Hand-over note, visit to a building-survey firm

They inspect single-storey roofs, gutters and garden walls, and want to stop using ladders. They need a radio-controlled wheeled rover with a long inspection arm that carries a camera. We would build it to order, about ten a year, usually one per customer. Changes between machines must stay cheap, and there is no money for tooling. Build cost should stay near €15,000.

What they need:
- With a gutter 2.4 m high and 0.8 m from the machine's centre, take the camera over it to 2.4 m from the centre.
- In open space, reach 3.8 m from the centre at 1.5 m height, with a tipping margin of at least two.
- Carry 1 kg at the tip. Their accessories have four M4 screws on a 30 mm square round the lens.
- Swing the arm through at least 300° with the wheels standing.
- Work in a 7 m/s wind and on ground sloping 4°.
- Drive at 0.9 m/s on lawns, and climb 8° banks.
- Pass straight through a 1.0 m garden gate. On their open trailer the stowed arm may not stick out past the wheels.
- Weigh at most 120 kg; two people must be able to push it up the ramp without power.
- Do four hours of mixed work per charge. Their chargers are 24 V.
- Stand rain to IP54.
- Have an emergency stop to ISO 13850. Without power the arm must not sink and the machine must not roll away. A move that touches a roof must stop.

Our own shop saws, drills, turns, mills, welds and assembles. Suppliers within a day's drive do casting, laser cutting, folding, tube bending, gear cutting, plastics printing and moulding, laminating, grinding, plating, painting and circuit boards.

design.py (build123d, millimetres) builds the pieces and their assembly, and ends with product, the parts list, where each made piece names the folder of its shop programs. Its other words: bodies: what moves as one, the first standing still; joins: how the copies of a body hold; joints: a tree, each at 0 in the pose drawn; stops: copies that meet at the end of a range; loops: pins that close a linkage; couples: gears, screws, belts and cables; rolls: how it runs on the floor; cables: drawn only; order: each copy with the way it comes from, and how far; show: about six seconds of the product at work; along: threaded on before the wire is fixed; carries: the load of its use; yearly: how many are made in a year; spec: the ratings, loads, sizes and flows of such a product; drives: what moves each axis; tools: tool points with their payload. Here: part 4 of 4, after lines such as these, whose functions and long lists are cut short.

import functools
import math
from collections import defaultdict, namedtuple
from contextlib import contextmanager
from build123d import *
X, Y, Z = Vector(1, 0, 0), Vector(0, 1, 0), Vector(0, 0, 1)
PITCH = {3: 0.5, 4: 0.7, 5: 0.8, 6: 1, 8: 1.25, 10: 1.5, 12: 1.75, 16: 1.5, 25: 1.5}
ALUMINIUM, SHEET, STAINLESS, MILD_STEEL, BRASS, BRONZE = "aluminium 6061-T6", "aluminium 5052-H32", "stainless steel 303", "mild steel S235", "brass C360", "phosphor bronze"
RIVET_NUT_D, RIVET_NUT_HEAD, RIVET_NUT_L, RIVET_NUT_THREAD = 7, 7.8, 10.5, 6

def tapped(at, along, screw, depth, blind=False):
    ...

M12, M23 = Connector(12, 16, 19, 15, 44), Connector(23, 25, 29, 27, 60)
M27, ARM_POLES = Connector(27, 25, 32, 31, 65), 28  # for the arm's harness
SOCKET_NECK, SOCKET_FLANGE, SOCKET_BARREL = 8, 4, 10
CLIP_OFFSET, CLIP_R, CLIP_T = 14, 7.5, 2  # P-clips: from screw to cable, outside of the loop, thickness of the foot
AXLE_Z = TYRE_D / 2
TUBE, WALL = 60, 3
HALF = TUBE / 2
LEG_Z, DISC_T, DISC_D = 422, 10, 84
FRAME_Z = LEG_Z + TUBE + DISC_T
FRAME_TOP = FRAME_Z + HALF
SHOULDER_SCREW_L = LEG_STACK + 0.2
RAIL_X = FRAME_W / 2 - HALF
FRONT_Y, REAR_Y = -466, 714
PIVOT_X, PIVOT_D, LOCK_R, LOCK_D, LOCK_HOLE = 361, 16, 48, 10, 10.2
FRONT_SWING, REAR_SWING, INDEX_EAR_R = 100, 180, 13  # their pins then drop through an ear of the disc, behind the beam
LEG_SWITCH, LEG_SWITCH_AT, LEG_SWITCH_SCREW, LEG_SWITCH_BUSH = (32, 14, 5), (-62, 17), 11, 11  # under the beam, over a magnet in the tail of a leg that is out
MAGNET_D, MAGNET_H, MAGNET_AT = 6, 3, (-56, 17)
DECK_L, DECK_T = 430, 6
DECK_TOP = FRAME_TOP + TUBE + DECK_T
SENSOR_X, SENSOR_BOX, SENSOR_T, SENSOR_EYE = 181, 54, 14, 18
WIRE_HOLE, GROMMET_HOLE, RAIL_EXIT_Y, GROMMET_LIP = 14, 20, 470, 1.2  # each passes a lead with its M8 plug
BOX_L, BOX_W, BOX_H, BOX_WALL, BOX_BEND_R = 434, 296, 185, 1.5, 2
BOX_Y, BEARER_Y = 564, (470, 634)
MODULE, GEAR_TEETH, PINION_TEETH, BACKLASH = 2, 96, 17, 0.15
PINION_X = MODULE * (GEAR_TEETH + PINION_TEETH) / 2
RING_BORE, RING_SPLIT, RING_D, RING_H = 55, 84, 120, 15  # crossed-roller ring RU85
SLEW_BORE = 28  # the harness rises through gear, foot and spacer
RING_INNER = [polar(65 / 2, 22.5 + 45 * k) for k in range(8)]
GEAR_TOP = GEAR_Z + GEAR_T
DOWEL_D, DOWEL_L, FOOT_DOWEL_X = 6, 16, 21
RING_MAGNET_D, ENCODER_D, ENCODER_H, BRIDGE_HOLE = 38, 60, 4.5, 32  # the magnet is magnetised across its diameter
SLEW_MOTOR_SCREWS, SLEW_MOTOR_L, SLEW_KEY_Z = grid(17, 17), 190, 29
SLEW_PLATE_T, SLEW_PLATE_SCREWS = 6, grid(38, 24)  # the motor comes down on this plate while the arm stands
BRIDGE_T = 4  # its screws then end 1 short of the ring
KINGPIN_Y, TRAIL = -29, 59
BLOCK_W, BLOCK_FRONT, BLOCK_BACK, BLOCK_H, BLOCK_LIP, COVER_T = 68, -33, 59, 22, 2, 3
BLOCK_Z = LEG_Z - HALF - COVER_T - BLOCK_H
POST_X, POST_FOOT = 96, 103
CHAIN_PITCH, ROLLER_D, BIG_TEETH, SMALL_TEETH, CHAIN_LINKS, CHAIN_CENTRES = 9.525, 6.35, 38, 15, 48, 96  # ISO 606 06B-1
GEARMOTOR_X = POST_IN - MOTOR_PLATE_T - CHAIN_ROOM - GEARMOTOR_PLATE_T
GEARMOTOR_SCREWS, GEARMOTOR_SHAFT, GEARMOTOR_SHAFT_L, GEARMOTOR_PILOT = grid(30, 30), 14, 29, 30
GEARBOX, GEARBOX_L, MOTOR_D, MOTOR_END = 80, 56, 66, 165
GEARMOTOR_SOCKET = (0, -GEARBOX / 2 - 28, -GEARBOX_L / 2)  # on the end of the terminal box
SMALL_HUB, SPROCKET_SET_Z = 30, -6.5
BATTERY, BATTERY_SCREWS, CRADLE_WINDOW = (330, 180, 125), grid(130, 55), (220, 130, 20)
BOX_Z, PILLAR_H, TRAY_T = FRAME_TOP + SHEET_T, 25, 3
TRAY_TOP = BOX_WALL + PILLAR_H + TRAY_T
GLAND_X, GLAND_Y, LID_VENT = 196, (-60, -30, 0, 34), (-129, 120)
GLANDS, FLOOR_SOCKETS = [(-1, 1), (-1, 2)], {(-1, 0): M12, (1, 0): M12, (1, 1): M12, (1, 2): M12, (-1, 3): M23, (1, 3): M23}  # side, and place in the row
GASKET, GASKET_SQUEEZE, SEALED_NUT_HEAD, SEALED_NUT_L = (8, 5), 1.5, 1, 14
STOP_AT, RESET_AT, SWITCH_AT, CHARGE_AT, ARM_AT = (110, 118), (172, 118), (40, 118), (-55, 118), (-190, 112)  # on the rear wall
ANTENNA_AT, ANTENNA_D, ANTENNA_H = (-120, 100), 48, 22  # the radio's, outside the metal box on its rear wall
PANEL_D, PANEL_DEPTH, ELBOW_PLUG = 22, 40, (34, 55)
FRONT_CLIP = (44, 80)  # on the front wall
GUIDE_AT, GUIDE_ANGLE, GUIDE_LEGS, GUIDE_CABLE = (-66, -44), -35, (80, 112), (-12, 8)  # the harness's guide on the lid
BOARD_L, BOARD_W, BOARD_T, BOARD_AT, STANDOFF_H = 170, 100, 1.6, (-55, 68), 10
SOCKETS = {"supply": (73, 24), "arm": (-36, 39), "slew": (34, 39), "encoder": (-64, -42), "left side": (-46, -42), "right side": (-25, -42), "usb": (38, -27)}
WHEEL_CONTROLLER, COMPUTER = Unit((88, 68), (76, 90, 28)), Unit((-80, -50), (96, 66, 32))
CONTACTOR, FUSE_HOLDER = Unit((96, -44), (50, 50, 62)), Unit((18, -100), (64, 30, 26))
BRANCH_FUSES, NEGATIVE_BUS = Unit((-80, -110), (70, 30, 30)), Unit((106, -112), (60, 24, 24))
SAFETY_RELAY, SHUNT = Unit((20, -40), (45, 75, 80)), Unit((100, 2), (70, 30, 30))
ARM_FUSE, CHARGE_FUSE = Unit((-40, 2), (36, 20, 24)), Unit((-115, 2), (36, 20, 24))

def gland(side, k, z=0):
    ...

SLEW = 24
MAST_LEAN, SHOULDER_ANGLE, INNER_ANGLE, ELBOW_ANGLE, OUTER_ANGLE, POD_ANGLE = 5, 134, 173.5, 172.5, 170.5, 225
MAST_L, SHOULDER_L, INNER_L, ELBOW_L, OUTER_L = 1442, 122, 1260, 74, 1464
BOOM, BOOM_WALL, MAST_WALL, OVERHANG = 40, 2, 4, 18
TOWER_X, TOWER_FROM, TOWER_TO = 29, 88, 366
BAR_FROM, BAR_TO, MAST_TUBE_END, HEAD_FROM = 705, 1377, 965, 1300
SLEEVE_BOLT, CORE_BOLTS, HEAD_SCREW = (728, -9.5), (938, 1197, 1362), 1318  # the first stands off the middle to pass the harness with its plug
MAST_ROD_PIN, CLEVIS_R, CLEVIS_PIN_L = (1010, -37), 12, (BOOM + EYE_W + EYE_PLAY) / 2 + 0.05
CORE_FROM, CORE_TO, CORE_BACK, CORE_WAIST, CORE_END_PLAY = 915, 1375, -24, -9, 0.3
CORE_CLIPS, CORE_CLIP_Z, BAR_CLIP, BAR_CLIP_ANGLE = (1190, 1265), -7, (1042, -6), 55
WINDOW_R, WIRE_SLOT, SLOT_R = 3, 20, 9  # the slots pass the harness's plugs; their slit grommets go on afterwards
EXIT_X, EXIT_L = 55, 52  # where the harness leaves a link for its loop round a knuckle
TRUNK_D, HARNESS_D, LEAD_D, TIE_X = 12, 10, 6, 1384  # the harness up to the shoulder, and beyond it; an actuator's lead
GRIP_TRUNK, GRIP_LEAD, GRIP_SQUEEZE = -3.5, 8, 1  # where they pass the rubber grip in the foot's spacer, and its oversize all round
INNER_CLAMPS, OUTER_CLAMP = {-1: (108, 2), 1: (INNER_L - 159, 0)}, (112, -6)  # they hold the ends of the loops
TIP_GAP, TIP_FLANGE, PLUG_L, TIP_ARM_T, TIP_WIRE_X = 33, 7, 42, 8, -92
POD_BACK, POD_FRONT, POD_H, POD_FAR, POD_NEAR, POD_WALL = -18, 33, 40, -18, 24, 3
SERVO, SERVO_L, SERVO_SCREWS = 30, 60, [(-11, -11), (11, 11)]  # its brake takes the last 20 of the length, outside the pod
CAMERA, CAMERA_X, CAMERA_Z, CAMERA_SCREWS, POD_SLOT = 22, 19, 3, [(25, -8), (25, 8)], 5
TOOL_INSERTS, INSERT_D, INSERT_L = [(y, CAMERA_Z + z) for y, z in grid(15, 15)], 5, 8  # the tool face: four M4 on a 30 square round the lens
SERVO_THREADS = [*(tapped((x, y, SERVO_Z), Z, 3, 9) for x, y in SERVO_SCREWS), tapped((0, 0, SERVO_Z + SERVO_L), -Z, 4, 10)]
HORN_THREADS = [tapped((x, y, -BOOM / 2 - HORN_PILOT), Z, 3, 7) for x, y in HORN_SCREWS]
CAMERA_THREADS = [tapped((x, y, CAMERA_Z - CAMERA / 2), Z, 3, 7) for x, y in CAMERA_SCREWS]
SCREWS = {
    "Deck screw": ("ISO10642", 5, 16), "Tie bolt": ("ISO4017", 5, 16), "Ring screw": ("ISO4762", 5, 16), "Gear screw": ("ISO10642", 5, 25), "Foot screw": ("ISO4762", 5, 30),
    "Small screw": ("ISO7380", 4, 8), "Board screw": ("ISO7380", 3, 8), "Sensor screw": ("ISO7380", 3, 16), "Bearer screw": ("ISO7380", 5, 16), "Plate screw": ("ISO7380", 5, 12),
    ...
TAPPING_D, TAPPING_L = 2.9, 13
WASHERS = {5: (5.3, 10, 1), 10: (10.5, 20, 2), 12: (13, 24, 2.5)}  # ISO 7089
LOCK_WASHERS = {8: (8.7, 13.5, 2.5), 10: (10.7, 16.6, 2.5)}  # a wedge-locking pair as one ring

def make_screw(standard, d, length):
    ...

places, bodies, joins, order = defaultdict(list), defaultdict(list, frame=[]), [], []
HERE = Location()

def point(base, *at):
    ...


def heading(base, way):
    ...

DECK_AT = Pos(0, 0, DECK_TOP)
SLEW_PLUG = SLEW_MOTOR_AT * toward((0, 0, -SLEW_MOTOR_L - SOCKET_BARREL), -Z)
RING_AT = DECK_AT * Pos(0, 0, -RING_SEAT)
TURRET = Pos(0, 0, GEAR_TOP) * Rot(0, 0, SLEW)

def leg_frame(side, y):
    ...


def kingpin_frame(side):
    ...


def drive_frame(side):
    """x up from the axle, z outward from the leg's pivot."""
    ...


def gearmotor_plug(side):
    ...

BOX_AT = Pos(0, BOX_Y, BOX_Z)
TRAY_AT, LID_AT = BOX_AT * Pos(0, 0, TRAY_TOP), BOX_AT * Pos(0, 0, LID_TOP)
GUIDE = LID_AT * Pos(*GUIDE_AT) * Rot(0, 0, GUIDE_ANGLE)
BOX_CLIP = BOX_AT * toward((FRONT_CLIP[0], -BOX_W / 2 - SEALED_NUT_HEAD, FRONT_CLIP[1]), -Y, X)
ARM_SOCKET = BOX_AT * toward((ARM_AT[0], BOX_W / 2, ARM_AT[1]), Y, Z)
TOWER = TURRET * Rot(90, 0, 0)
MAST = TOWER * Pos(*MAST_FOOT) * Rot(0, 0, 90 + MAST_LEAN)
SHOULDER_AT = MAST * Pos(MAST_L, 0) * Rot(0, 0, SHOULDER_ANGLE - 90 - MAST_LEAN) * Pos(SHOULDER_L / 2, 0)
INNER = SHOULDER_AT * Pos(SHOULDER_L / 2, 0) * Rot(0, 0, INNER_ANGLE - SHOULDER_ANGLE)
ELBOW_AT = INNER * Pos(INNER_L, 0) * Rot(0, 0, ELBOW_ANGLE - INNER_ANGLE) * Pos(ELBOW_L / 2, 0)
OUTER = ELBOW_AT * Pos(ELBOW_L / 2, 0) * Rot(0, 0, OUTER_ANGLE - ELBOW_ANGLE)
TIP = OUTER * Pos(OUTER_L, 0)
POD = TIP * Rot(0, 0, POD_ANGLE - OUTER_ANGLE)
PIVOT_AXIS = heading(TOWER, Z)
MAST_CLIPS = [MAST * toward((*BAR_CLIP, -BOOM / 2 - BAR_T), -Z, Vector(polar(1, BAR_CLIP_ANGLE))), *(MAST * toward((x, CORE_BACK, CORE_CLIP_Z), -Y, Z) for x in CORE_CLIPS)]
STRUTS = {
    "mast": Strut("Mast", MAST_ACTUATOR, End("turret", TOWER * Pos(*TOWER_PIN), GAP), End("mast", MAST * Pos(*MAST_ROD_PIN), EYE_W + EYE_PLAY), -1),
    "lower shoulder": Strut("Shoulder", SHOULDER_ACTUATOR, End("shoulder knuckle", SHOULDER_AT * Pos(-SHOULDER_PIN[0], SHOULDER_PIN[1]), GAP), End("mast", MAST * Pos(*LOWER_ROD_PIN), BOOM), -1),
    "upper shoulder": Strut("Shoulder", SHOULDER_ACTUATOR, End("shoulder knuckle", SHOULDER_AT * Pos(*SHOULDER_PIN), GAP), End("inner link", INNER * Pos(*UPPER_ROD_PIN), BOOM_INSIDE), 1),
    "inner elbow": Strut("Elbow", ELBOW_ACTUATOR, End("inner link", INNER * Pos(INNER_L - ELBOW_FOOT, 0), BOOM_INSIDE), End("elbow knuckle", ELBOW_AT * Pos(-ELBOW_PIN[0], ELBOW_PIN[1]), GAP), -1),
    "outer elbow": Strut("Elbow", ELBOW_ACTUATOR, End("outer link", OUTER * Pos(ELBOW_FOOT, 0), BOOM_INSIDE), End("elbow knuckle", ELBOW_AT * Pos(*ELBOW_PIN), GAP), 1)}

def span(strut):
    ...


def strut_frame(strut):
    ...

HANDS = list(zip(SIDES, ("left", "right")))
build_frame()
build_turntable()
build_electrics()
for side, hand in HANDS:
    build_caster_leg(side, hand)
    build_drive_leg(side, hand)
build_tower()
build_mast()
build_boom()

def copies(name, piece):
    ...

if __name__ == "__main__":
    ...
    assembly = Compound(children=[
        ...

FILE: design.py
        *copies("Ring screw", make_screw(*SCREWS["Ring screw"])),  # Ring screw
        *copies("Gear screw", make_screw(*SCREWS["Gear screw"])),  # Gear screw
        *copies("Foot screw", make_screw(*SCREWS["Foot screw"])),  # Foot screw
        *copies("Small screw", make_screw(*SCREWS["Small screw"])),  # Small screw
        *copies("Board screw", make_screw(*SCREWS["Board screw"])),  # Board screw
        *copies("Sensor screw", make_screw(*SCREWS["Sensor screw"])),  # Sensor screw
        *copies("Bearer screw", make_screw(*SCREWS["Bearer screw"])),  # Bearer screw
        *copies("Plate screw", make_screw(*SCREWS["Plate screw"])),  # Plate screw
        *copies("Block screw", make_screw(*SCREWS["Block screw"])),  # Block screw
        *copies("Fork screw", make_screw(*SCREWS["Fork screw"])),  # Fork screw
        *copies("Caster bolt", make_screw(*SCREWS["Caster bolt"])),  # Caster bolt
        *copies("Cartridge bolt", make_screw(*SCREWS["Cartridge bolt"])),  # Cartridge bolt
        *copies("Axle bolt", make_screw(*SCREWS["Axle bolt"])),  # Axle bolt
        *copies("Motor screw", make_screw(*SCREWS["Motor screw"])),  # Motor screw
        *copies("Spacer screw", make_screw(*SCREWS["Spacer screw"])),  # Spacer screw
        *copies("Enclosure bolt", make_screw(*SCREWS["Enclosure bolt"])),  # Enclosure bolt
        *copies("Foot bolt", make_screw(*SCREWS["Foot bolt"])),  # Foot bolt
        *copies("Balance bolt", make_screw(*SCREWS["Balance bolt"])),  # Balance bolt
        *copies("Tower bolt", make_screw(*SCREWS["Tower bolt"])),  # Tower bolt
        *copies("Pivot bolt", make_screw(*SCREWS["Pivot bolt"])),  # Pivot bolt
        *copies("Eye bolt", make_screw(*SCREWS["Eye bolt"])),  # Eye bolt
        *copies("Link bolt", make_screw(*SCREWS["Link bolt"])),  # Link bolt
        *copies("Head screw", make_screw(*SCREWS["Head screw"])),  # Head screw
        *copies("Pod screw", make_screw(*SCREWS["Pod screw"])),  # Pod screw
        *copies("Stop screw", make_screw(*SCREWS["Stop screw"])),  # Stop screw
        *copies("Retainer screw", make_screw(*SCREWS["Retainer screw"])),  # Retainer screw
        *copies("Battery screw", make_screw(*SCREWS["Battery screw"])),  # Battery screw
        *copies("Gear stop screw", make_screw(*SCREWS["Gear stop screw"])),  # Gear stop screw
        *copies("Deck stop screw", make_screw(*SCREWS["Deck stop screw"])),  # Deck stop screw
        *copies("Tray screw", make_screw(*SCREWS["Tray screw"])),  # Tray screw
        *copies("Clip screw", make_screw(*SCREWS["Clip screw"])),  # Clip screw
        *copies("Horn screw", make_screw(*SCREWS["Horn screw"])),  # Horn screw
        *copies("Camera screw", make_screw(*SCREWS["Camera screw"])),  # Camera screw
    ])

# ================================================================ the product
BLUE, TEAL, ORANGE, BLACK = "#2a8fc4 anodised", "#14668a anodised", "#b0541e anodised", "black plastic"


def made(material, finish, *names):
    return {name: {"folder": name.lower().replace(" ", "_"), "material": material, "finish": finish} for name in names}


def threads(holes):
    return [{"male": False, "d": h.d, "pitch": PITCH[h.d], "from": list(h.at), "to": list(h.at + h.along * h.thread)} for h in holes if h.thread]


def thread(male, d, pitch, start, end):
    return [{"male": male, "d": d, "pitch": pitch, "from": [0, 0, start], "to": [0, 0, end]}]


def barrel(c, at, way):
    """The thread of a socket's barrel, which stands on at."""
    return [{"male": True, "d": c.thread, "pitch": 1, "from": list(Vector(at) + way * SOCKET_BARREL), "to": list(at)}]


def bought(name, finish, grams, material="steel", **more):
    return {"bought": name, "finish": finish, "grams": grams, "material": material, **more}


def actuator(kind, name, case, outer, rod):
    return {f"{kind} actuator": bought(name, BLACK, case), f"{kind} actuator tube": bought(name, "aluminium", outer, "aluminium"), f"{kind} actuator rod": bought(name, "stainless steel", rod)}


CASTER_WHEEL, DRIVE_WHEEL = "turf wheel 13x6.50-6, hub for two 6004", "turf wheel 13x6.50-6, keyed hub 20"
GEARMOTOR = "right-angle gear motor 24 V 250 W 20:1 IP65 with encoder, and spring brake with hand release"
SLEW_MOTOR = "planetary gear motor 24 V 40 W 10 rpm 15 N m IP65 with spring brake, and reinforced output for 1.5 kN radial at the end of its shaft"
SLEW_RING, SWIVEL_BEARING = "crossed-roller slewing bearing RU85 UU", "double-row angular contact ball bearing 3004-2RS"
WHEEL_BEARING = "deep-groove ball bearing 6004-2RS"
TILT_SERVO = "sealed RS-485 servo 24 V 1.5 N m IP67 with spring brake 1.5 N m, magnetic encoder and moulded lead"
LARGE_ACTUATOR = "linear actuator 24 V 2000 N IP65, stroke 175, self-locking, with potentiometer"
SMALL_ACTUATOR = "linear actuator 24 V 900 N IP65, stroke 150, self-locking, with potentiometer"
BLACK_SCREWS = ("Deck screw", "Bearer screw", "Sensor screw", "Link bolt", "Block screw", "Spacer screw", "Ring screw", "Foot screw")
STOP_BUTTON = "emergency stop button 22 mm IP65, latching, two break contacts 24 V 3 A"
pieces = {
    **made(ALUMINIUM, "aluminium", "Front beam", "Rear beam", "Rail", "Deck tube", "Deck tie", "Deck", "Encoder bridge", "Slew motor plate", "Caster leg", "Swivel block", "Clamp ring", "Fork top", "Fork side",
           "Caster spacer", "Post", "Post sleeve", "Cartridge", "Wheel spacer", "Chain spacer", "Mast foot", "Cheek", "Tower post", "Tower sleeve", "Mast tube", "Mast bar", "Mast head",
           "Mast sleeve", "Inner link", "Outer link", "Knuckle spacer", "Pivot boss", "Lid ledge"),
    "Front gusset": {"folder": "gusset", "material": ALUMINIUM, "finish": BLUE},
    "Leg gusset": {"folder": "gusset", "material": ALUMINIUM, "finish": ORANGE},
    **made(ALUMINIUM, BLUE, "Deck bracket", "Drive leg"),
    **made(ALUMINIUM, TEAL, "Slew gear", "Shoulder plate", "Elbow plate"),
    **made(ALUMINIUM, ORANGE, "Rear gusset", "Swivel cover", "Motor plate", "Foot spacer"),
    **made(ALUMINIUM, "black anodised", "Gearmotor plate", "Mast core"),
    **made(SHEET, "aluminium", "Bearer", "Battery cradle", "Tray"),
    **made(SHEET, "#d2d4d4 paint", "Enclosure", "Lid"),
    **made(STAINLESS, "stainless steel", "Stop collar", "Kingpin", "Kingpin collar", "Retainer", "Caster axle", "Drive axle", "End washer", "Pivot sleeve", "Knuckle collar", "Mast collar", "Link collar",
           "Collar ring"),
    **made(MILD_STEEL, "zinc steel", "Nut plate"),
    **made(MILD_STEEL, "#4a4d54 paint", "Balance plate"),
    **made(BRASS, "brass", "Slew pinion"),
    **made("PA12", "#2a7fb8 plastic", "Leg disc", "Left index disc", "Right index disc"),
    **made(BRONZE, "bronze", "Pivot bush"),
    **made("PA12", BLACK, "Sensor housing", "Chain guard", "Cable clamp", "Tip mount", "Harness guide"),
    **made("PA12", "#1c7898 plastic", "Camera pod"),
    **made("FR4", "green plastic", "Arm board"),
    "Caster tyre": bought(CASTER_WHEEL, "black rubber", 2000, "rubber"), "Caster rim": bought(CASTER_WHEEL, "white paint", 1200),
    "Drive tyre": bought(DRIVE_WHEEL, "black rubber", 2000, "rubber"), "Drive rim": bought(DRIVE_WHEEL, "white paint", 1300),
    "Wheel bearing inner": bought(WHEEL_BEARING, "steel", 22), "Wheel bearing outer": bought(WHEEL_BEARING, "steel", 47),
    "Swivel bearing inner": bought(SWIVEL_BEARING, "steel", 30), "Swivel bearing outer": bought(SWIVEL_BEARING, "steel", 65),
    "Gearmotor": bought(GEARMOTOR, "black paint", 3100, threads=threads(tapped((x, y, 0), -Z, 6, 12) for x, y in GEARMOTOR_SCREWS) + barrel(M23, GEARMOTOR_SOCKET, -Y)),
    "Gearmotor shaft": bought(GEARMOTOR, "steel", 72),
    "Chain": bought("roller chain 06B-1, 48 links", "blackened steel", 190),
    "Wheel sprocket": bought("sprocket 06B-1 38 teeth, bore 20 with keyway", "blackened steel", 580),
    "Motor sprocket": bought("sprocket 06B-1 15 teeth, bore 14 with keyway", "blackened steel", 100, threads=threads([tapped((0, SMALL_HUB / 2, SPROCKET_SET_Z), -Y, 4, SMALL_HUB / 2 - 4)])),
    "Sprocket key": bought("parallel key DIN 6885 A 6x6x22", "steel", 6), "Wheel key": bought("parallel key DIN 6885 A 6x6x50", "steel", 14),
    "Motor key": bought("parallel key DIN 6885 A 5x5x16", "steel", 3), "Pinion key": bought("parallel key DIN 6885 A 5x5x22", "steel", 4),
    "Leg pivot": bought("low-head shoulder screw 16 x 130, M12, class 12.9", "black zinc", 230, threads=thread(True, 12, PITCH[12], -SHOULDER_SCREW_L, -SHOULDER_SCREW_L - 19)),
    "Lock pin": bought("ball detent pin 10 x 130", "stainless steel", 105, "stainless steel"),
    "Leg switch": bought("sealed reed switch IP67 24 V 0.5 A, with lead and M8 plug", BLACK, 8, "plastic"), "Leg magnet": {"bought": f"MAGNET {MAGNET_D}x{MAGNET_H}"},
    "Clevis pin": bought("shoulder screw ISO 7379 12 x 30, M10", "black zinc", 50, threads=thread(True, 10, PITCH[10], -CLEVIS_PIN_L, -CLEVIS_PIN_L - 16)),
    "Slew motor": bought(SLEW_MOTOR, "black paint", 1650, threads=threads(tapped((x, y, 0), -Z, 5, 12) for x, y in SLEW_MOTOR_SCREWS) + barrel(M12, (0, 0, -SLEW_MOTOR_L), -Z)),
    "Slew motor shaft": bought(SLEW_MOTOR, "steel", 75),
    "Slew ring inner": bought(SLEW_RING, "blackened steel", 370, threads=threads(tapped((x, y, RING_H), -Z, 5, RING_H) for x, y in RING_INNER)), "Slew ring outer": bought(SLEW_RING, "blackened steel", 630),
    "Slew encoder": bought("through-bore absolute magnetic angle sensor 5 V, potted IP67, with lead", BLACK, 15, "plastic"),
    "Magnet": bought(f"ring magnet {RING_MAGNET_D} x {SLEW_BORE} x {MAGNET_H}, diametral", "nickel", 11),
    "Dowel": {"bought": f"ISO2338 {DOWEL_D}x{DOWEL_L}"}, "Plate dowel": {"bought": f"ISO2338 {DOWEL_D}x{DECK_T + SLEW_PLATE_T}"},
    "Range sensor": bought("sealed time-of-flight range sensor 5 V IP67, with lead and M8 plug", "white plastic", 10, "plastic"),
    "Battery": bought("sealed LiFePO4 battery pack 24 V 30 Ah IP65 with protection board and thermistor", BLACK, 6500, "plastic", threads=threads(tapped((x, y, 0), Z, 6, 12) for x, y in BATTERY_SCREWS)),
    "Lid gasket": bought(f"self-adhesive closed-cell EPDM foam strip {GASKET[0]} x {GASKET[1]}, cut to length", "black rubber", 9, "foam"),
    "Sealed nut": bought("closed-end blind rivet nut M5, flat head", "zinc steel", 3, set=True, threads=thread(False, 5, PITCH[5], -3, 2 - SEALED_NUT_L)),
    "Tray pillar": bought(f"round threaded spacer M6 x {PILLAR_H}", "aluminium", 9, "aluminium", threads=thread(False, 6, PITCH[6], 0, PILLAR_H)),
    **{f"Socket M{c.thread}": bought(f"keyed {kind} socket M{c.thread} IP67, neck M{c.neck}", "nickel", grams, "brass",
                                     threads=thread(True, c.neck, PITCH[c.neck], -SOCKET_NECK, 0) + barrel(c, (0, 0, SOCKET_FLANGE), Z))
       for kind, c, grams in (("panel", M12, 18), ("panel", M23, 55), (f"{ARM_POLES}-pole panel", M27, 70))},
    **{name: bought(f"keyed {kind} plug M{c.thread} IP67", BLACK, grams, "plastic", threads=thread(False, c.thread, 1, 2 - SOCKET_BARREL, 0))
       for name, kind, c, grams in (("Plug M12", "straight", M12, 16), ("Plug M23", "straight", M23, 65), ("Arm plug", f"{ARM_POLES}-pole angled", M27, 110))},
    "Socket nut": bought("gland lock nut M25 x 1.5", BLACK, 3, "plastic", threads=thread(False, 25, PITCH[25], 0, 5)),
    "P-clip": bought(f"rubber-lined P-clip {TRUNK_D}, for M5", "black zinc", 6),
    "Harness grip": bought(f"split sealing insert for a bore of {SLEW_BORE} and cables of {TRUNK_D} and {LEAD_D}", "black rubber", 9, "rubber"),
    "Gland": {"bought": "GLAND M16", "finish": BLACK},
    "Gland nut": bought("gland lock nut M16 x 1.5", BLACK, 2, "plastic", threads=thread(False, 16, PITCH[16], 0, 5)),
    "Cable tie": bought("cable tie 4.8 x 250", "white plastic", 2, "plastic"),
    **{name: bought(f"cable grommet {hole} for a wall of {wall}", "black rubber", 1, "rubber")
       for name, hole, wall in (("Grommet", GROMMET_HOLE, WALL), ("Tip grommet", GROMMET_HOLE, BOOM_WALL), ("Bore grommet", BRIDGE_HOLE, BRIDGE_T))},
    **{name: bought(f"oblong cable grommet {EXIT_L} x {WIRE_SLOT} for a wall of {wall}", "black rubber", 2, "rubber") for name, wall in (("Slot grommet", BOOM_WALL), ("Mast grommet", MAST_WALL))},
    "Edge trim": bought(f"grommet strip for a wall of {MAST_WALL}, cut to length", "black rubber", 3, "rubber"),
    "Vent": bought("breather vent M16", "light grey plastic", 4, "plastic", threads=thread(True, 16, PITCH[16], 0, -8)),
    "Antenna": bought("sealed puck antenna 2.4 and 5 GHz IP67, neck M16, with coaxial lead", BLACK, 45, "plastic", threads=thread(True, M12.neck, PITCH[M12.neck], -SOCKET_NECK, 0)),
    "Stop button": bought(STOP_BUTTON, "red plastic", 60, "plastic", threads=thread(True, PANEL_D, 1, 0, -14)),
    "Reset button": bought("reset push button 22 mm IP65, one make contact 24 V 3 A", "blue plastic", 30, "plastic", threads=thread(True, PANEL_D, 1, 0, -14)),
    "Main switch": bought("battery isolator switch 24 V 100 A, 22 mm neck, sealed", "red plastic", 130, "plastic", threads=thread(True, PANEL_D, 1, 10, -BOX_WALL)),
    "Charge socket": bought("charging socket 30 V 10 A, 22 mm, with break contact and sealing cap", BLACK, 25, "plastic", threads=thread(True, PANEL_D, 1, 0, -14)),
    "Panel nut": bought("panel nut M22 x 1", BLACK, 4, "plastic", threads=thread(False, PANEL_D, 1, 0, 6)),
    "Standoff": {"bought": f"STANDOFF M3x{STANDOFF_H}"},
    "Wheel controller": bought("two-channel motor controller 24 V 2 x 32 A with brake outputs, enable and encoder inputs", "black paint", 130, "aluminium"),
    "Computer": bought("single-board computer 24 V 8 W with Ethernet, RS-485, radio link, tilt sensor and watchdog relay, in a finned case", "aluminium", 220, "aluminium"),
    "Contactor": bought("contactor 24 V 100 A", BLACK, 350, "plastic"), "Fuse holder": bought("MIDI fuse holder with fuse 60 A", BLACK, 50, "plastic"),
    "Branch fuses": bought("blade fuse block with return bar and fuses 3 A and 3 A", BLACK, 70, "plastic"), "Negative bus": bought("covered bus bar 100 A, four studs", BLACK, 80, "plastic"),
    "Safety relay": bought("two-channel safety relay 24 V with monitored reset, four make contacts 6 A and one break contact", "yellow plastic", 230, "plastic"),
    "Shunt regulator": bought("shunt regulator 30 V with braking resistor 50 W, 500 W peak, and thermal fuse", "aluminium", 150, "aluminium"),
    "Arm fuse": bought("blade fuse holder with fuse 20 A", BLACK, 18, "plastic"), "Charge fuse": bought("blade fuse holder with fuse 10 A", BLACK, 18, "plastic"),
    **actuator("Mast", "linear actuator 24 V 3000 N IP65, stroke 380, self-locking, with potentiometer", 1100, 550, 430),
    **actuator("Shoulder", LARGE_ACTUATOR, 900, 213, 230), "Shoulder actuator cap": bought(LARGE_ACTUATOR, BLACK, 7, "plastic"),
    **actuator("Elbow", SMALL_ACTUATOR, 180, 130, 130), "Elbow actuator motor": bought(SMALL_ACTUATOR, "zinc steel", 200),
    "Tilt servo": bought(TILT_SERVO, BLACK, 115, "plastic", threads=threads(SERVO_THREADS)), "Tilt servo horn": bought(TILT_SERVO, "aluminium", 8, "aluminium", threads=threads(HORN_THREADS)),
    "Camera": bought("sealed Ethernet camera 24 V 1.5 W IP67, with wide-range input and moulded lead", BLACK, 20, "aluminium", threads=threads(CAMERA_THREADS)),
    "Tool insert": {"bought": f"INSERT M4x{INSERT_L}"},
    "Blind rivet": bought("blind rivet ISO 15979 6.4 x 12", "zinc steel", 5, set=True),
    "Rivet nut": bought("blind rivet nut M5, thin countersunk head", "zinc steel", 2, set=True, threads=thread(False, 5, PITCH[5], RIVET_NUT_THREAD - RIVET_NUT_L, -RIVET_NUT_L)),
    "Tapping screw": {"bought": f"TAPPING {TAPPING_D}x{TAPPING_L}"},
    "Pinion set screw": {"bought": "ISO4026 M5x8", "finish": "stainless steel"}, "Sprocket set screw": {"bought": "ISO4026 M4x8", "finish": "stainless steel"},
    **{f"Lock washer M{d}": bought(f"wedge-locking washer pair M{d}", "zinc steel", 2) for d in LOCK_WASHERS},
    **{f"Washer M{d}": {"bought": f"ISO7089 M{d}"} for d in WASHERS},
    **{f"Nut M{d}": {"bought": f"ISO7040 M{d}"} for d in (6, 8, 10, 12)},
    **{name: {"bought": f"{standard} M{d}x{length}", "finish": "black zinc" if name in BLACK_SCREWS else "zinc steel"} for name, (standard, d, length) in SCREWS.items()},
}


def hinge(name, on, moves, base, axis=Z, **more):
    return {"name": name, "type": "hinge", "on": on, "moves": moves, "at": point(base, 0, 0, 0), "axis": heading(base, axis), **more}


# The legs are swung in for transport, with the boom folded. A rear leg is walked round by its own wheel, or by hand with its brake released,
# and its pin drops into the beam's outer hole; a front leg is pushed round, and its pin drops through the ear of its disc.
joints, stops, couples, drives, loops = [], [], [], [], []
for n, (side, hand) in enumerate(HANDS, 1):
    for k, (end, y, swing, tube_name, disc) in enumerate((("front", FRONT_Y, FRONT_SWING, "Caster leg", f"{hand.capitalize()} index disc-1"), ("rear", REAR_Y, REAR_SWING, "Drive leg", f"Leg disc-{n}"))):
        leg, base = f"{hand} {end} leg", leg_frame(side, y)
        joints += [{"name": f"{leg} pin", "type": "slide", "on": "frame", "moves": f"{leg} pin", "at": point(base, -LOCK_R, 0, FRAME_TOP), "axis": [0, 0, 1], "range": [0, 150], "comes_out": True},
                   hinge(f"{leg} swing", "frame", leg, base * Pos(0, 0, LEG_Z), Z * side * math.copysign(1, y), range=[0, swing], after={f"{leg} pin": 150},
                         holds_by=[f"Lock pin-{2 * n - 1 + k}", f"{tube_name}-{n}"])]
        stops += [{"joint": f"{leg} swing", "at": at, "between": [f"Stop screw-{2 * n - 1 + k}", disc]} for at in (0, swing)]
    axle = drive_frame(side)
    joints += [hinge(f"{hand} swivel", f"{hand} front leg", f"{hand} fork", kingpin_frame(side) * Pos(0, 0, BLOCK_Z + BLOCK_H / 2)),
               hinge(f"{hand} caster wheel", f"{hand} fork", f"{hand} caster wheel", kingpin_frame(side) * Pos(0, TRAIL, AXLE_Z), X),
               hinge(f"{hand} drive wheel", f"{hand} rear leg", f"{hand} drive wheel", axle * Pos(0, 0, POST_X), Z * side),
               hinge(f"{hand} motor", f"{hand} rear leg", f"{hand} motor shaft", axle * Pos(CHAIN_CENTRES, 0, GEARMOTOR_X), Z * side)]
    couples.append({"follows": f"{hand} motor", "drive": f"{hand} drive wheel", "between": [f"Motor sprocket-{n}", f"Wheel sprocket-{n}"], "belt": f"Chain-{n}"})
    drives.append({"joint": f"{hand} drive wheel", "by": [f"Gearmotor-{n}", f"Gearmotor shaft-{n}"], "rated": 30, "peak": 60, "speed": 350, "brake": True})
joints += [
    hinge("slew", "frame", "turret", RING_AT * Pos(0, 0, RING_H / 2), range=[-80 - SLEW, 260 - SLEW]),
    hinge("slew pinion", "frame", "slew pinion", DECK_AT * Pos(PINION_X, 0)),
    hinge("mast tilt", "turret", "mast", MAST, range=[-MAST_LEAN, 80 - MAST_LEAN]),
    hinge("lower shoulder", "mast", "shoulder knuckle", MAST * Pos(MAST_L, 0), range=[-39, 40]),
    hinge("upper shoulder", "shoulder knuckle", "inner link", INNER, range=[-39, 41]),
    hinge("inner elbow", "inner link", "elbow knuckle", INNER * Pos(INNER_L, 0), range=[-79, 1]),
    hinge("outer elbow", "elbow knuckle", "outer link", OUTER, range=[-78, 2]),
    hinge("camera tilt", "outer link", "camera pod", TIP, range=[-135, 45])]
couples.append({"follows": "slew pinion", "drive": "slew", "ratio": -GEAR_TEETH / PINION_TEETH, "between": ["Slew pinion-1", "Slew gear-1"]})
# The slew gives 15 N m x 96 / 17 less the mesh's loss; its driver limits the peak. At full reach a wind of 8 m/s, a slope of 5 degrees and its own start ask 74 N m.
# With the boom out, the wheels are held to 0.3 m/s and 0.5 m/s2.
drives += [{"joint": "slew", "by": ["Slew motor-1", "Slew motor shaft-1"], "rated": 80, "peak": 100, "speed": 10, "brake": True},
           {"joint": "camera tilt", "by": ["Tilt servo horn-1", "Tilt servo-1"], "rated": 1.5, "peak": 3, "speed": 90, "brake": True}]
THRUST = {"Mast": (3000, 5), "Shoulder": (2000, 5), "Elbow": (900, 12)}  # N, mm a second
for name, strut in STRUTS.items():
    case, closed = strut_frame(strut), strut.unit.closed - span(strut).length
    joints += [hinge(f"{name} actuator", strut.foot.body, f"{name} case", strut.foot.pin),
               {"name": f"{name} stroke", "type": "slide", "on": f"{name} case", "moves": f"{name} rod", "at": point(case, strut.unit.tube_end, 0, 0), "axis": heading(case, X),
                "range": [round(closed, 2), round(closed + strut.unit.stroke, 2)]}]
    loops.append({"between": [f"{name} rod", strut.rod.body], "at": point(strut.rod.pin, 0, 0, 0), "axis": PIVOT_AXIS})
    force, speed = THRUST[strut.kind]
    joint = next(j for j in joints if j["name"] in (name, f"{name} tilt"))
    lever = (Vector(joint["at"]) - strut.foot.pin.position).cross(span(strut).normalized()).length
    drives.append({"joint": joint["name"], "by": [bodies[f"{name} case"][0], bodies[f"{name} rod"][0]], "rated": round(force * lever / 1000), "peak": round(force * lever / 1000),
                   "speed": round(math.degrees(speed / lever), 1), "brake": True})


def cable(d, finish, *runs):
    """runs: (body, frame, corner, corner, ...). The cable runs straight from corner to corner and rounds each by a little over three diameters."""
    corners = [(body, (base * Pos(*at)).position) for body, base, *spots in runs for at in spots]
    ways = [(b - a).normalized() for (_, a), (_, b) in zip(corners, corners[1:])]
    through = [(*corners[0], ways[0])]
    for (body, at), before, after in zip(corners[1:], ways, ways[1:]):
        reach = max(3.4 * d * math.tan(math.radians(before.get_angle(after)) / 2), d / 2)
        through += [(body, at - before * reach, before), (body, at + after * reach, after)]
    through.append((*corners[-1], ways[-1]))
    return {"d": d, "finish": finish, "through": [[body, [round(v, 2) for v in at], [round(v, 4) for v in way]] for body, at, way in through]}


def socket(name):
    return BOARD_AT[0] + SOCKETS[name][0], BOARD_AT[1] + SOCKETS[name][1], TRAY_TOP - TRAY_T + STANDOFF_H + BOARD_T


def terminal(unit, x, y):
    return unit.at[0] + x, unit.at[1] + y, TRAY_TOP + unit.size[2]


def arch(a, b, height):
    """Inside the enclosure: up from a, across, and down to b."""
    return "frame", BOX_AT, a, (*a[:2], height), (*b[:2], height), b


def inlet(side, k):
    """The back of a socket in the floor."""
    return gland(side, k, SOCKET_NECK)


def outlet(side, k, drop=0):
    """The end of the plug in a socket under the floor, or so far below it."""
    return gland(side, k, -SOCKET_FLANGE - FLOOR_SOCKETS[side, k].length - drop)


def coupling(d, body, base, start, end):
    """A keyed plug and socket in a lead, drawn as a thick length of it"""
    return cable(d, BLACK, (body, base, start, end))


def panel(at, x=0, z=0, depth=PANEL_DEPTH):
    """The back of a switch or socket in the rear wall."""
    return at[0] + x, BOX_W / 2 - depth, at[1] + z


def to_panel(start, end):
    return "frame", BOX_AT, start, (*start[:2], end[2]), (end[0], end[1] - 30, end[2]), end


# Supply: the pack gives 24 V (29 V on charge), 60 A at most, over 10 mm2 leads with ring lugs, through the 60 A fuse and the main switch; the returns meet at the negative bus.
# The charging socket, 8 A, has a 10 A fuse ahead of the main switch. Behind the switch lie the computer, 0.4 A, and the stop circuit, each on a 3 A fuse.
# Stop circuit: both contacts of the stop button feed the safety relay, with the computer's watchdog relay (radio stop, lost link, hung program) and the charging socket's
#   break contact in series. The relay's make contacts lie in the contactor's coil, in each wheel brake's coil and in the wheel controller's enable, so the brakes fall
#   whatever the motors feed back. It closes again only on the reset button; its break contact makes the computer drop all commands, so a reset starts nothing.
# Wheel rail, 24 V 2 x 13 A, 2 x 25 A peak, behind the contactor: wheel controller; one 9 mm cable a side carries motor and brake. A shunt regulator holds the rail under 30 V.
#   Each wheel encoder's lead runs with that side's sensor loom, and leaves the rear beam's end with slack for the leg's swing.
# Arm rail, 24 V 14 A at most, behind the contactor and a 20 A fuse, over 2.5 mm2: arm board, with a 15 A fuse, six H-bridges limited to 1.9 to 2.7 A, and the slew brake's switch.
#   Each bridge reports its current, and a move that draws more than its pose asks, as on touching a roof, is stopped. The tilt servo's feed has a 1 A fuse, and its brake closes when this feed is cut.
#   The camera, 9 to 36 V, at the far end of the harness, is fed from this rail too, on a 0.5 A fuse.
#   The four leg switches lie in series in the bridges' enable: unless all legs are out, no arm drive runs and the slew brake stays on.
#   The arm board reports this to the computer, which then stops the wheels at a side slope of 5 degrees and lets them only back out.
# Sensor rails, 5 V 1 A from the arm board: range sensors on a 0.5 A fuse; five potentiometers and the slew encoder on a 0.1 A fuse.
# The arm's harness has ten motor cores of 0.5 mm2, four supply cores of 0.34, seven screened cores of 0.14 for the potentiometers, and screened pairs that run
#   straight to the computer: Ethernet for the camera, RS-485 for the servo. It comes in three lengths, and each drive's and sensor's lead plugs into it.
CORD, RED, WHITE, GREY, SLEEVE = "black rubber", "red plastic", "white plastic", "grey plastic", "#1d3fa8 plastic"
TOWER_GAP = TOWER_X + 12.7  # between the post's rear wall and its sleeves
BEHIND_HEAD, BEHIND_CORE = -(BOOM + TRUNK_D) / 2 - 0.2, (CORE_BACK - CLIP_R, CORE_CLIP_Z + CLIP_OFFSET)
UNDER_DECK, AT_HEAD, MID_INNER, AT_POD = (20, 150, 410), (1368, BEHIND_HEAD, 0), (800, 0, 0), (27, 0, -38)  # breakouts
IN_INNER, OUT_INNER, IN_OUTER = (120, INNER_CLAMPS[-1][1], 0), (1088, INNER_CLAMPS[1][1], 0), (130, OUTER_CLAMP[1], 0)
WHITE_FROM, WHITE_TO = (-166, 30, 12), (-2, *GUIDE_CABLE)
OVER_LEG = {-1: [(84, -17, 488), (112, -46, 462), (108, -54, 378), (55, -76, 328)], 1: [(78, -17, 488), (74, -50, 452), (36, -62, 388), (20, -80, 328)]}  # outward from the rear leg's pivot
ENCODER_END = (GEARMOTOR_X - GEARBOX_L / 2 - 6, -MOTOR_END, AXLE_Z + CHAIN_CENTRES)
PAST_BOLT = 8.5  # inside the mast, in front of the sleeve
MAST_WAVES = [(x, PAST_BOLT * (-1) ** k, PAST_BOLT * (-1) ** k) for k, x in enumerate(range(200, 700, 60))]  # the harness's slack inside the mast
cables = [
    *(cable(7, colour, arch(terminal(unit, -20, 0), gland(-1, k), height), ("frame", HERE, (-GLAND_X, BOX_Y + GLAND_Y[k], 440), (-BATTERY[0] / 2, BOX_Y + GLAND_Y[k], 440)))
      for colour, unit, k, height in ((RED, FUSE_HOLDER, 1, 108), (CORD, NEGATIVE_BUS, 2, 130))),
    cable(7, RED, to_panel(terminal(FUSE_HOLDER, 28, 0), panel(SWITCH_AT, 8, -8))),
    cable(7, RED, to_panel(terminal(CONTACTOR, -14, -8), panel(SWITCH_AT, 8, 10))),
    cable(7, RED, arch(terminal(CONTACTOR, 14, -8), terminal(WHEEL_CONTROLLER, 10, -34), 118)),
    cable(7, CORD, arch(terminal(NEGATIVE_BUS, 24, 0), terminal(WHEEL_CONTROLLER, 32, -34), 98)),
    cable(5, CORD, arch(terminal(SHUNT, -24, 0), terminal(WHEEL_CONTROLLER, -8, -20), 84)),
    cable(4, RED, arch(terminal(CONTACTOR, 14, 6), terminal(ARM_FUSE, 12, 0), 126)),
    cable(4, RED, arch(terminal(ARM_FUSE, -12, 0), socket("supply"), 76)),
    cable(4, CORD, arch(terminal(NEGATIVE_BUS, 8, 0), socket("supply"), 140)),
    cable(4, RED, arch(terminal(CONTACTOR, -18, -18), terminal(BRANCH_FUSES, 28, 6), 120)),
    cable(4, CORD, arch(terminal(NEGATIVE_BUS, 0, -6), terminal(BRANCH_FUSES, 28, -8), 78)),
    cable(4, CORD, arch(terminal(BRANCH_FUSES, -26, 0), terminal(COMPUTER, -30, -10), 83)),
    cable(4, RED, arch(terminal(FUSE_HOLDER, 16, 8), terminal(CHARGE_FUSE, -12, 0), 146)),
    cable(4, RED, to_panel(terminal(CHARGE_FUSE, 12, 0), panel(CHARGE_AT, -5, -4))),
    cable(4, CORD, to_panel(terminal(NEGATIVE_BUS, -8, 6), panel(CHARGE_AT, 5, 5))),
    # the stop circuit: supply, stop button, reset button, charging socket, computer, contactor, wheel controller
    cable(4, CORD, arch(terminal(BRANCH_FUSES, 0, 0), terminal(SAFETY_RELAY, -14, -30), 130)),
    *(cable(4, CORD, ("frame", BOX_AT, start, (*start[:2], 150), (end[0], end[1] - 60, 150), (end[0], end[1] - 25, end[2]), end)) for start, end in (
        (terminal(SAFETY_RELAY, 0, 30), panel(STOP_AT)), (terminal(SAFETY_RELAY, 14, 30), panel(RESET_AT)), (terminal(SAFETY_RELAY, -14, 30), panel(CHARGE_AT, -4, 5)))),
    cable(4, CORD, arch(terminal(SAFETY_RELAY, -14, 0), terminal(COMPUTER, 20, -10), 132)),
    cable(4, CORD, arch(terminal(SAFETY_RELAY, 14, -20), terminal(CONTACTOR, -14, 16), 132)),
    cable(5, CORD, arch(terminal(SAFETY_RELAY, 14, 14), terminal(WHEEL_CONTROLLER, -26, -34), 136)),
    cable(4, CORD, arch(terminal(COMPUTER, 30, 20), socket("usb"), 86)),
    cable(4, CORD, arch(terminal(COMPUTER, 40, 28), terminal(WHEEL_CONTROLLER, -26, -10), 92)),
    cable(3, CORD, to_panel(terminal(COMPUTER, -30, 28), panel(ANTENNA_AT, depth=SOCKET_NECK))),  # the antenna's coaxial lead
    cable(5, CORD, to_panel(terminal(COMPUTER, -40, 20), panel(ARM_AT, 0, 7, SOCKET_NECK))),
    cable(10, CORD, ("frame", BOX_AT, socket("arm"), (socket("arm")[0], socket("arm")[1], 150), (socket("arm")[0], 30, 150), (ARM_AT[0], 30, ARM_AT[1] - 3), panel(ARM_AT, 0, -3, SOCKET_NECK))),
    cable(7, CORD, arch(socket("slew"), inlet(1, 2), 166)),
    cable(9, CORD, ("frame", BOX_AT, outlet(1, 2), outlet(1, 2, 50)),
          ("frame", HERE, (GLAND_X, 380, 427), (70, 110, 470), (0, -45, 440), (60, -30, 215), (PINION_X, 0, 285)), ("frame", SLEW_PLUG, (0, 0, M12.length - SOCKET_BARREL))),
    cable(4, CORD, arch(socket("encoder"), inlet(1, 1), 156)),
    cable(4, CORD, ("frame", BOX_AT, outlet(1, 1), outlet(1, 1, 36)), ("frame", HERE, (GLAND_X + 8, 400, 441), (0, 120, 495), (0, 28, 495), (0, 28, DECK_TOP - DECK_T))),
    # The harness crosses the lid and is clipped to the front wall. From there it hangs under the deck, where 800 mm take the slew's twist, and rises through the gear.
    cable(TRUNK_D, SLEEVE, ("frame", ARM_SOCKET, (ELBOW_PLUG[1], 0, ELBOW_PLUG[0])), ("frame", LID_AT, (ARM_AT[0], BOX_W / 2 + ELBOW_PLUG[0], 22), (-186, 76, 16), WHITE_FROM)),
    cable(TRUNK_D, WHITE, ("frame", LID_AT, WHITE_FROM), ("frame", GUIDE, (-40, *GUIDE_CABLE), WHITE_TO)),

    cable(TRUNK_D, CORD, ("frame", GUIDE, WHITE_TO, (GUIDE_LEGS[0] + 20, *GUIDE_CABLE)), ("frame", LID_AT, (FRONT_CLIP[0] + CLIP_OFFSET, -BOX_W / 2 - 36, 30)),
          ("frame", BOX_CLIP, (CLIP_OFFSET, 25, CLIP_R), (CLIP_OFFSET, -60, CLIP_R)), ("frame", HERE, (50, 330, 410), UNDER_DECK)),
    # It enters the mast behind the pivot, and lies in waves in the tube, which pay out as the mast tilts. Round the far bar and up the core it is clipped clear of both rods.
    cable(TRUNK_D, CORD, ("frame", HERE, UNDER_DECK), ("turret", TURRET, (GRIP_TRUNK, 0, UNDER_DECK[2] - GEAR_TOP)), ("turret", TOWER, (GRIP_TRUNK, 68, 0)),
          ("mast", MAST, (90, 0, 0), *MAST_WAVES, (SLEEVE_BOLT[0], PAST_BOLT, 0), (784, PAST_BOLT, 0), (836, 44, 0), (850, 44, 0))),
    coupling(19, "mast", MAST, (850, 44, 0), (925, 44, 0)),
    cable(TRUNK_D, CORD, ("mast", MAST, (925, 44, 0), (945, 44, 0)), ("mast", MAST_CLIPS[0], (CLIP_OFFSET, -50, CLIP_R), (CLIP_OFFSET, 72, CLIP_R)),
          ("mast", MAST, (CORE_CLIPS[0] - 30, *BEHIND_CORE), (HEAD_FROM, *BEHIND_CORE), (AT_HEAD[0] - 24, *AT_HEAD[1:]), AT_HEAD)),
    cable(6, WHITE, ("mast", MAST_CLIPS[0], (CLIP_OFFSET, 30, CLIP_R)), ("mast", MAST, (1095, -58, -24), (1150, -60, 0), (1265, -56, 4), (1335, -38, 0), AT_HEAD)),  # the screened pairs
    coupling(12, "frame", HERE, UNDER_DECK, (30, 100, 425)),
    cable(LEAD_D, CORD, ("frame", HERE, (30, 100, 425)), ("turret", TURRET, (GRIP_LEAD, 0, 450 - GEAR_TOP)),
          ("turret", TOWER, (GRIP_LEAD, 46, 0), (TOWER_GAP, 76, 0), (TOWER_GAP, 378, 0), (98, 408, 0)), ("mast case", strut_frame(STRUTS["mast"]), (62, 66, 0), (62, 30, 0))),
    cable(HARNESS_D, SLEEVE, ("mast", MAST, AT_HEAD, (TIE_X + 20, BEHIND_HEAD, 0)), ("shoulder knuckle", SHOULDER_AT, (-100, -60, 0), (-15, -68, 0), (56, -58, 0)),
          ("inner link", INNER, (4, -54, 0), (76, IN_INNER[1], 0), IN_INNER)),
    *(each for name, z in (("lower shoulder", -8), ("upper shoulder", 8)) for each in (
        cable(5, CORD, ("mast", MAST, AT_HEAD, (MAST_L + 32, -26, z)), ("shoulder knuckle", SHOULDER_AT, (0, -32, z), (0, -10, z))), coupling(12, "shoulder knuckle", SHOULDER_AT, (0, -10, z), (0, 50, z)),
        cable(5, CORD, ("shoulder knuckle", SHOULDER_AT, (0, 50, z), (0, 105, z)), (f"{name} case", strut_frame(STRUTS[name]), (-24, 22, 10), (13, 22, 10))))),
    cable(HARNESS_D, CORD, ("inner link", INNER, IN_INNER, (345, -4, 0), (415, -38, 0), (465, -38, 0), (535, 0, 0), MID_INNER)),
    cable(HARNESS_D, CORD, ("inner link", INNER, MID_INNER, (835, 0, 0), (900, 34, 0), (915, 34, 0))), coupling(17, "inner link", INNER, (915, 34, 0), (980, 34, 0)),
    cable(HARNESS_D, CORD, ("inner link", INNER, (980, 34, 0), (993, 34, 0), (1064, OUT_INNER[1], 0), OUT_INNER)),
    coupling(10, "inner link", INNER, MID_INNER, (845, -10, 0)),
    cable(4, CORD, ("inner link", INNER, (845, -10, 0), (878, -10, 0)), ("inner elbow case", strut_frame(STRUTS["inner elbow"]), (-8, 28, 0), (13, 28, 0))),
    cable(HARNESS_D, SLEEVE, ("inner link", INNER, OUT_INNER, (1188, OUT_INNER[1], 0)), ("elbow knuckle", ELBOW_AT, (-80, 68, 0), (-53, 106, 0), (-11, 124, 0), (36, 111, 0), (68, 72, 0)),
          ("outer link", OUTER, (66, IN_OUTER[1], 0), IN_OUTER)),
    coupling(10, "outer link", OUTER, IN_OUTER, (175, 10, 7)),
    cable(4, CORD, ("outer link", OUTER, (175, 10, 7), (290, 13, 5), (384, 13, 5), (384, -20, 4)), ("outer elbow case", strut_frame(STRUTS["outer elbow"]), (13, 30, 0))),
    cable(6, CORD, ("outer link", OUTER, IN_OUTER, (290, 13, -4), (420, 13, -4)), ("outer link", TIP, (-230, 0, 0), (-200, 0, 0))), coupling(12, "outer link", TIP, (-200, 0, 0), (-140, 0, 0)),
    # a loop on the far side lets the pod tilt
    cable(6, CORD, ("outer link", TIP, (-140, 0, 0), (TIP_WIRE_X, 0, 0), (TIP_WIRE_X, 0, -46), (-40, 30, -70)), ("camera pod", POD, (*AT_POD[:2], -70), AT_POD)),
    cable(4, CORD, ("camera pod", POD, AT_POD, (29, 0, -24), (29, 0, CAMERA_Z - CAMERA / 2))),
    cable(3, CORD, ("camera pod", POD, AT_POD, (25.3, 0, -30), (25.3, 0, -11), (SERVO / 2, 0, -11)))]
for side, hand in HANDS:
    in_rail, in_beam = (side * RAIL_X, RAIL_EXIT_Y, FRAME_Z), (side * RAIL_X, FRONT_Y, FRAME_Z)
    pivot, (x, y, z) = Pos(side * PIVOT_X, REAR_Y), ENCODER_END
    out, *down = [(side * a, b, c) for a, b, c in (*OVER_LEG[side], (x + 10, y - 28, z + 48), (x, y - 28, z), ENCODER_END)]
    cables += [
        cable(4, GREY, arch(terminal(WHEEL_CONTROLLER, 10 * side, 38), inlet(side, 0), 172)),
        cable(5, GREY, ("frame", HERE, in_rail, (side * RAIL_X, REAR_Y + out[1], out[2])), ("frame", pivot, out), (f"{hand} rear leg", pivot, *down)),
        cable(9, CORD, arch(terminal(WHEEL_CONTROLLER, 26 * side, 30), inlet(side, 3), 96)),
        cable(4, CORD, arch(terminal(SAFETY_RELAY, 7 * side, -8), (side * GLAND_X, GLAND_Y[3] - 8, SOCKET_NECK), 162)),  # the brake's coil
        cable(9, CORD, ("frame", BOX_AT, outlet(side, 3), outlet(side, 3, 40)), ("frame", HERE, (side * 300, 610, 345)),
              (f"{hand} rear leg", pivot, (0, -20, 345), (0, 170, 345)), (f"{hand} rear leg", gearmotor_plug(side), (0, 0, M23.length + 32), (0, 0, M23.length - SOCKET_BARREL))),
        cable(5, CORD, arch(socket(f"{hand} side"), inlet(side, 0), 124 + 26 * (side > 0))),
        # Each side's sensor loom is laid in its rail before the frame is riveted; the plugs of its four leads pass the grommets, and draw out with their sensors.
        cable(6, CORD, ("frame", BOX_AT, outlet(side, 0), outlet(side, 0, 30)), ("frame", HERE, (side * GLAND_X, RAIL_EXIT_Y - 14, 445), (side * 198, RAIL_EXIT_Y, FRAME_Z), in_rail)),
        cable(4, CORD, ("frame", HERE, in_rail, in_beam, (side * SENSOR_X, FRONT_Y, FRAME_Z), (side * SENSOR_X, FRONT_Y - HALF, FRAME_Z))),
        *(cable(3, CORD, ("frame", HERE, in_rail, (side * RAIL_X, y, FRAME_Z + 4)), ("frame", leg_frame(side, y), (*LEG_SWITCH_AT, FRAME_Z + 4), (*LEG_SWITCH_AT, FRAME_Z - HALF + WALL + 2)))
          for y in (FRONT_Y, REAR_Y))]

product = {
    "name": "Roof inspection rover with folding boom", "yearly": 10,
    "pieces": pieces, "bodies": dict(bodies), "joins": joins, "joints": joints, "stops": stops, "loops": loops, "couples": couples, "drives": drives, "cables": cables, "order": order,
    "rolls": {"along": [0, -1, 0], "wheels": [[f"{hand} {kind.lower()} wheel", f"{kind} tyre-{n}"] for kind in ("Drive", "Caster") for n, (_, hand) in enumerate(HANDS, 1)]},
    "tools": [{"on": "Camera pod-1", "at": point(POD, POD_FRONT, 0, CAMERA_Z), "payload_kg": 1}],
    "carries": [{"on": ["Camera pod-1"], "newtons": 10}],
    "spec": {"grams": 87000, "volts": 24, "ip": 54},
    "show": [{"move": {"roll": 600}, "seconds": 1.5},
             {"move": {"slew": 40, "camera tilt": 40}, "seconds": 1.2},
             {"move": {"mast tilt": 15, "lower shoulder": -25, "upper shoulder": -20, "inner elbow": -45, "outer elbow": -45, "camera tilt": -60}, "seconds": 1.8},
             {"move": {"slew": 0, "mast tilt": 0, "lower shoulder": 0, "upper shoulder": 0, "inner elbow": 0, "outer elbow": 0, "camera tilt": 0}, "seconds": 2}],
}
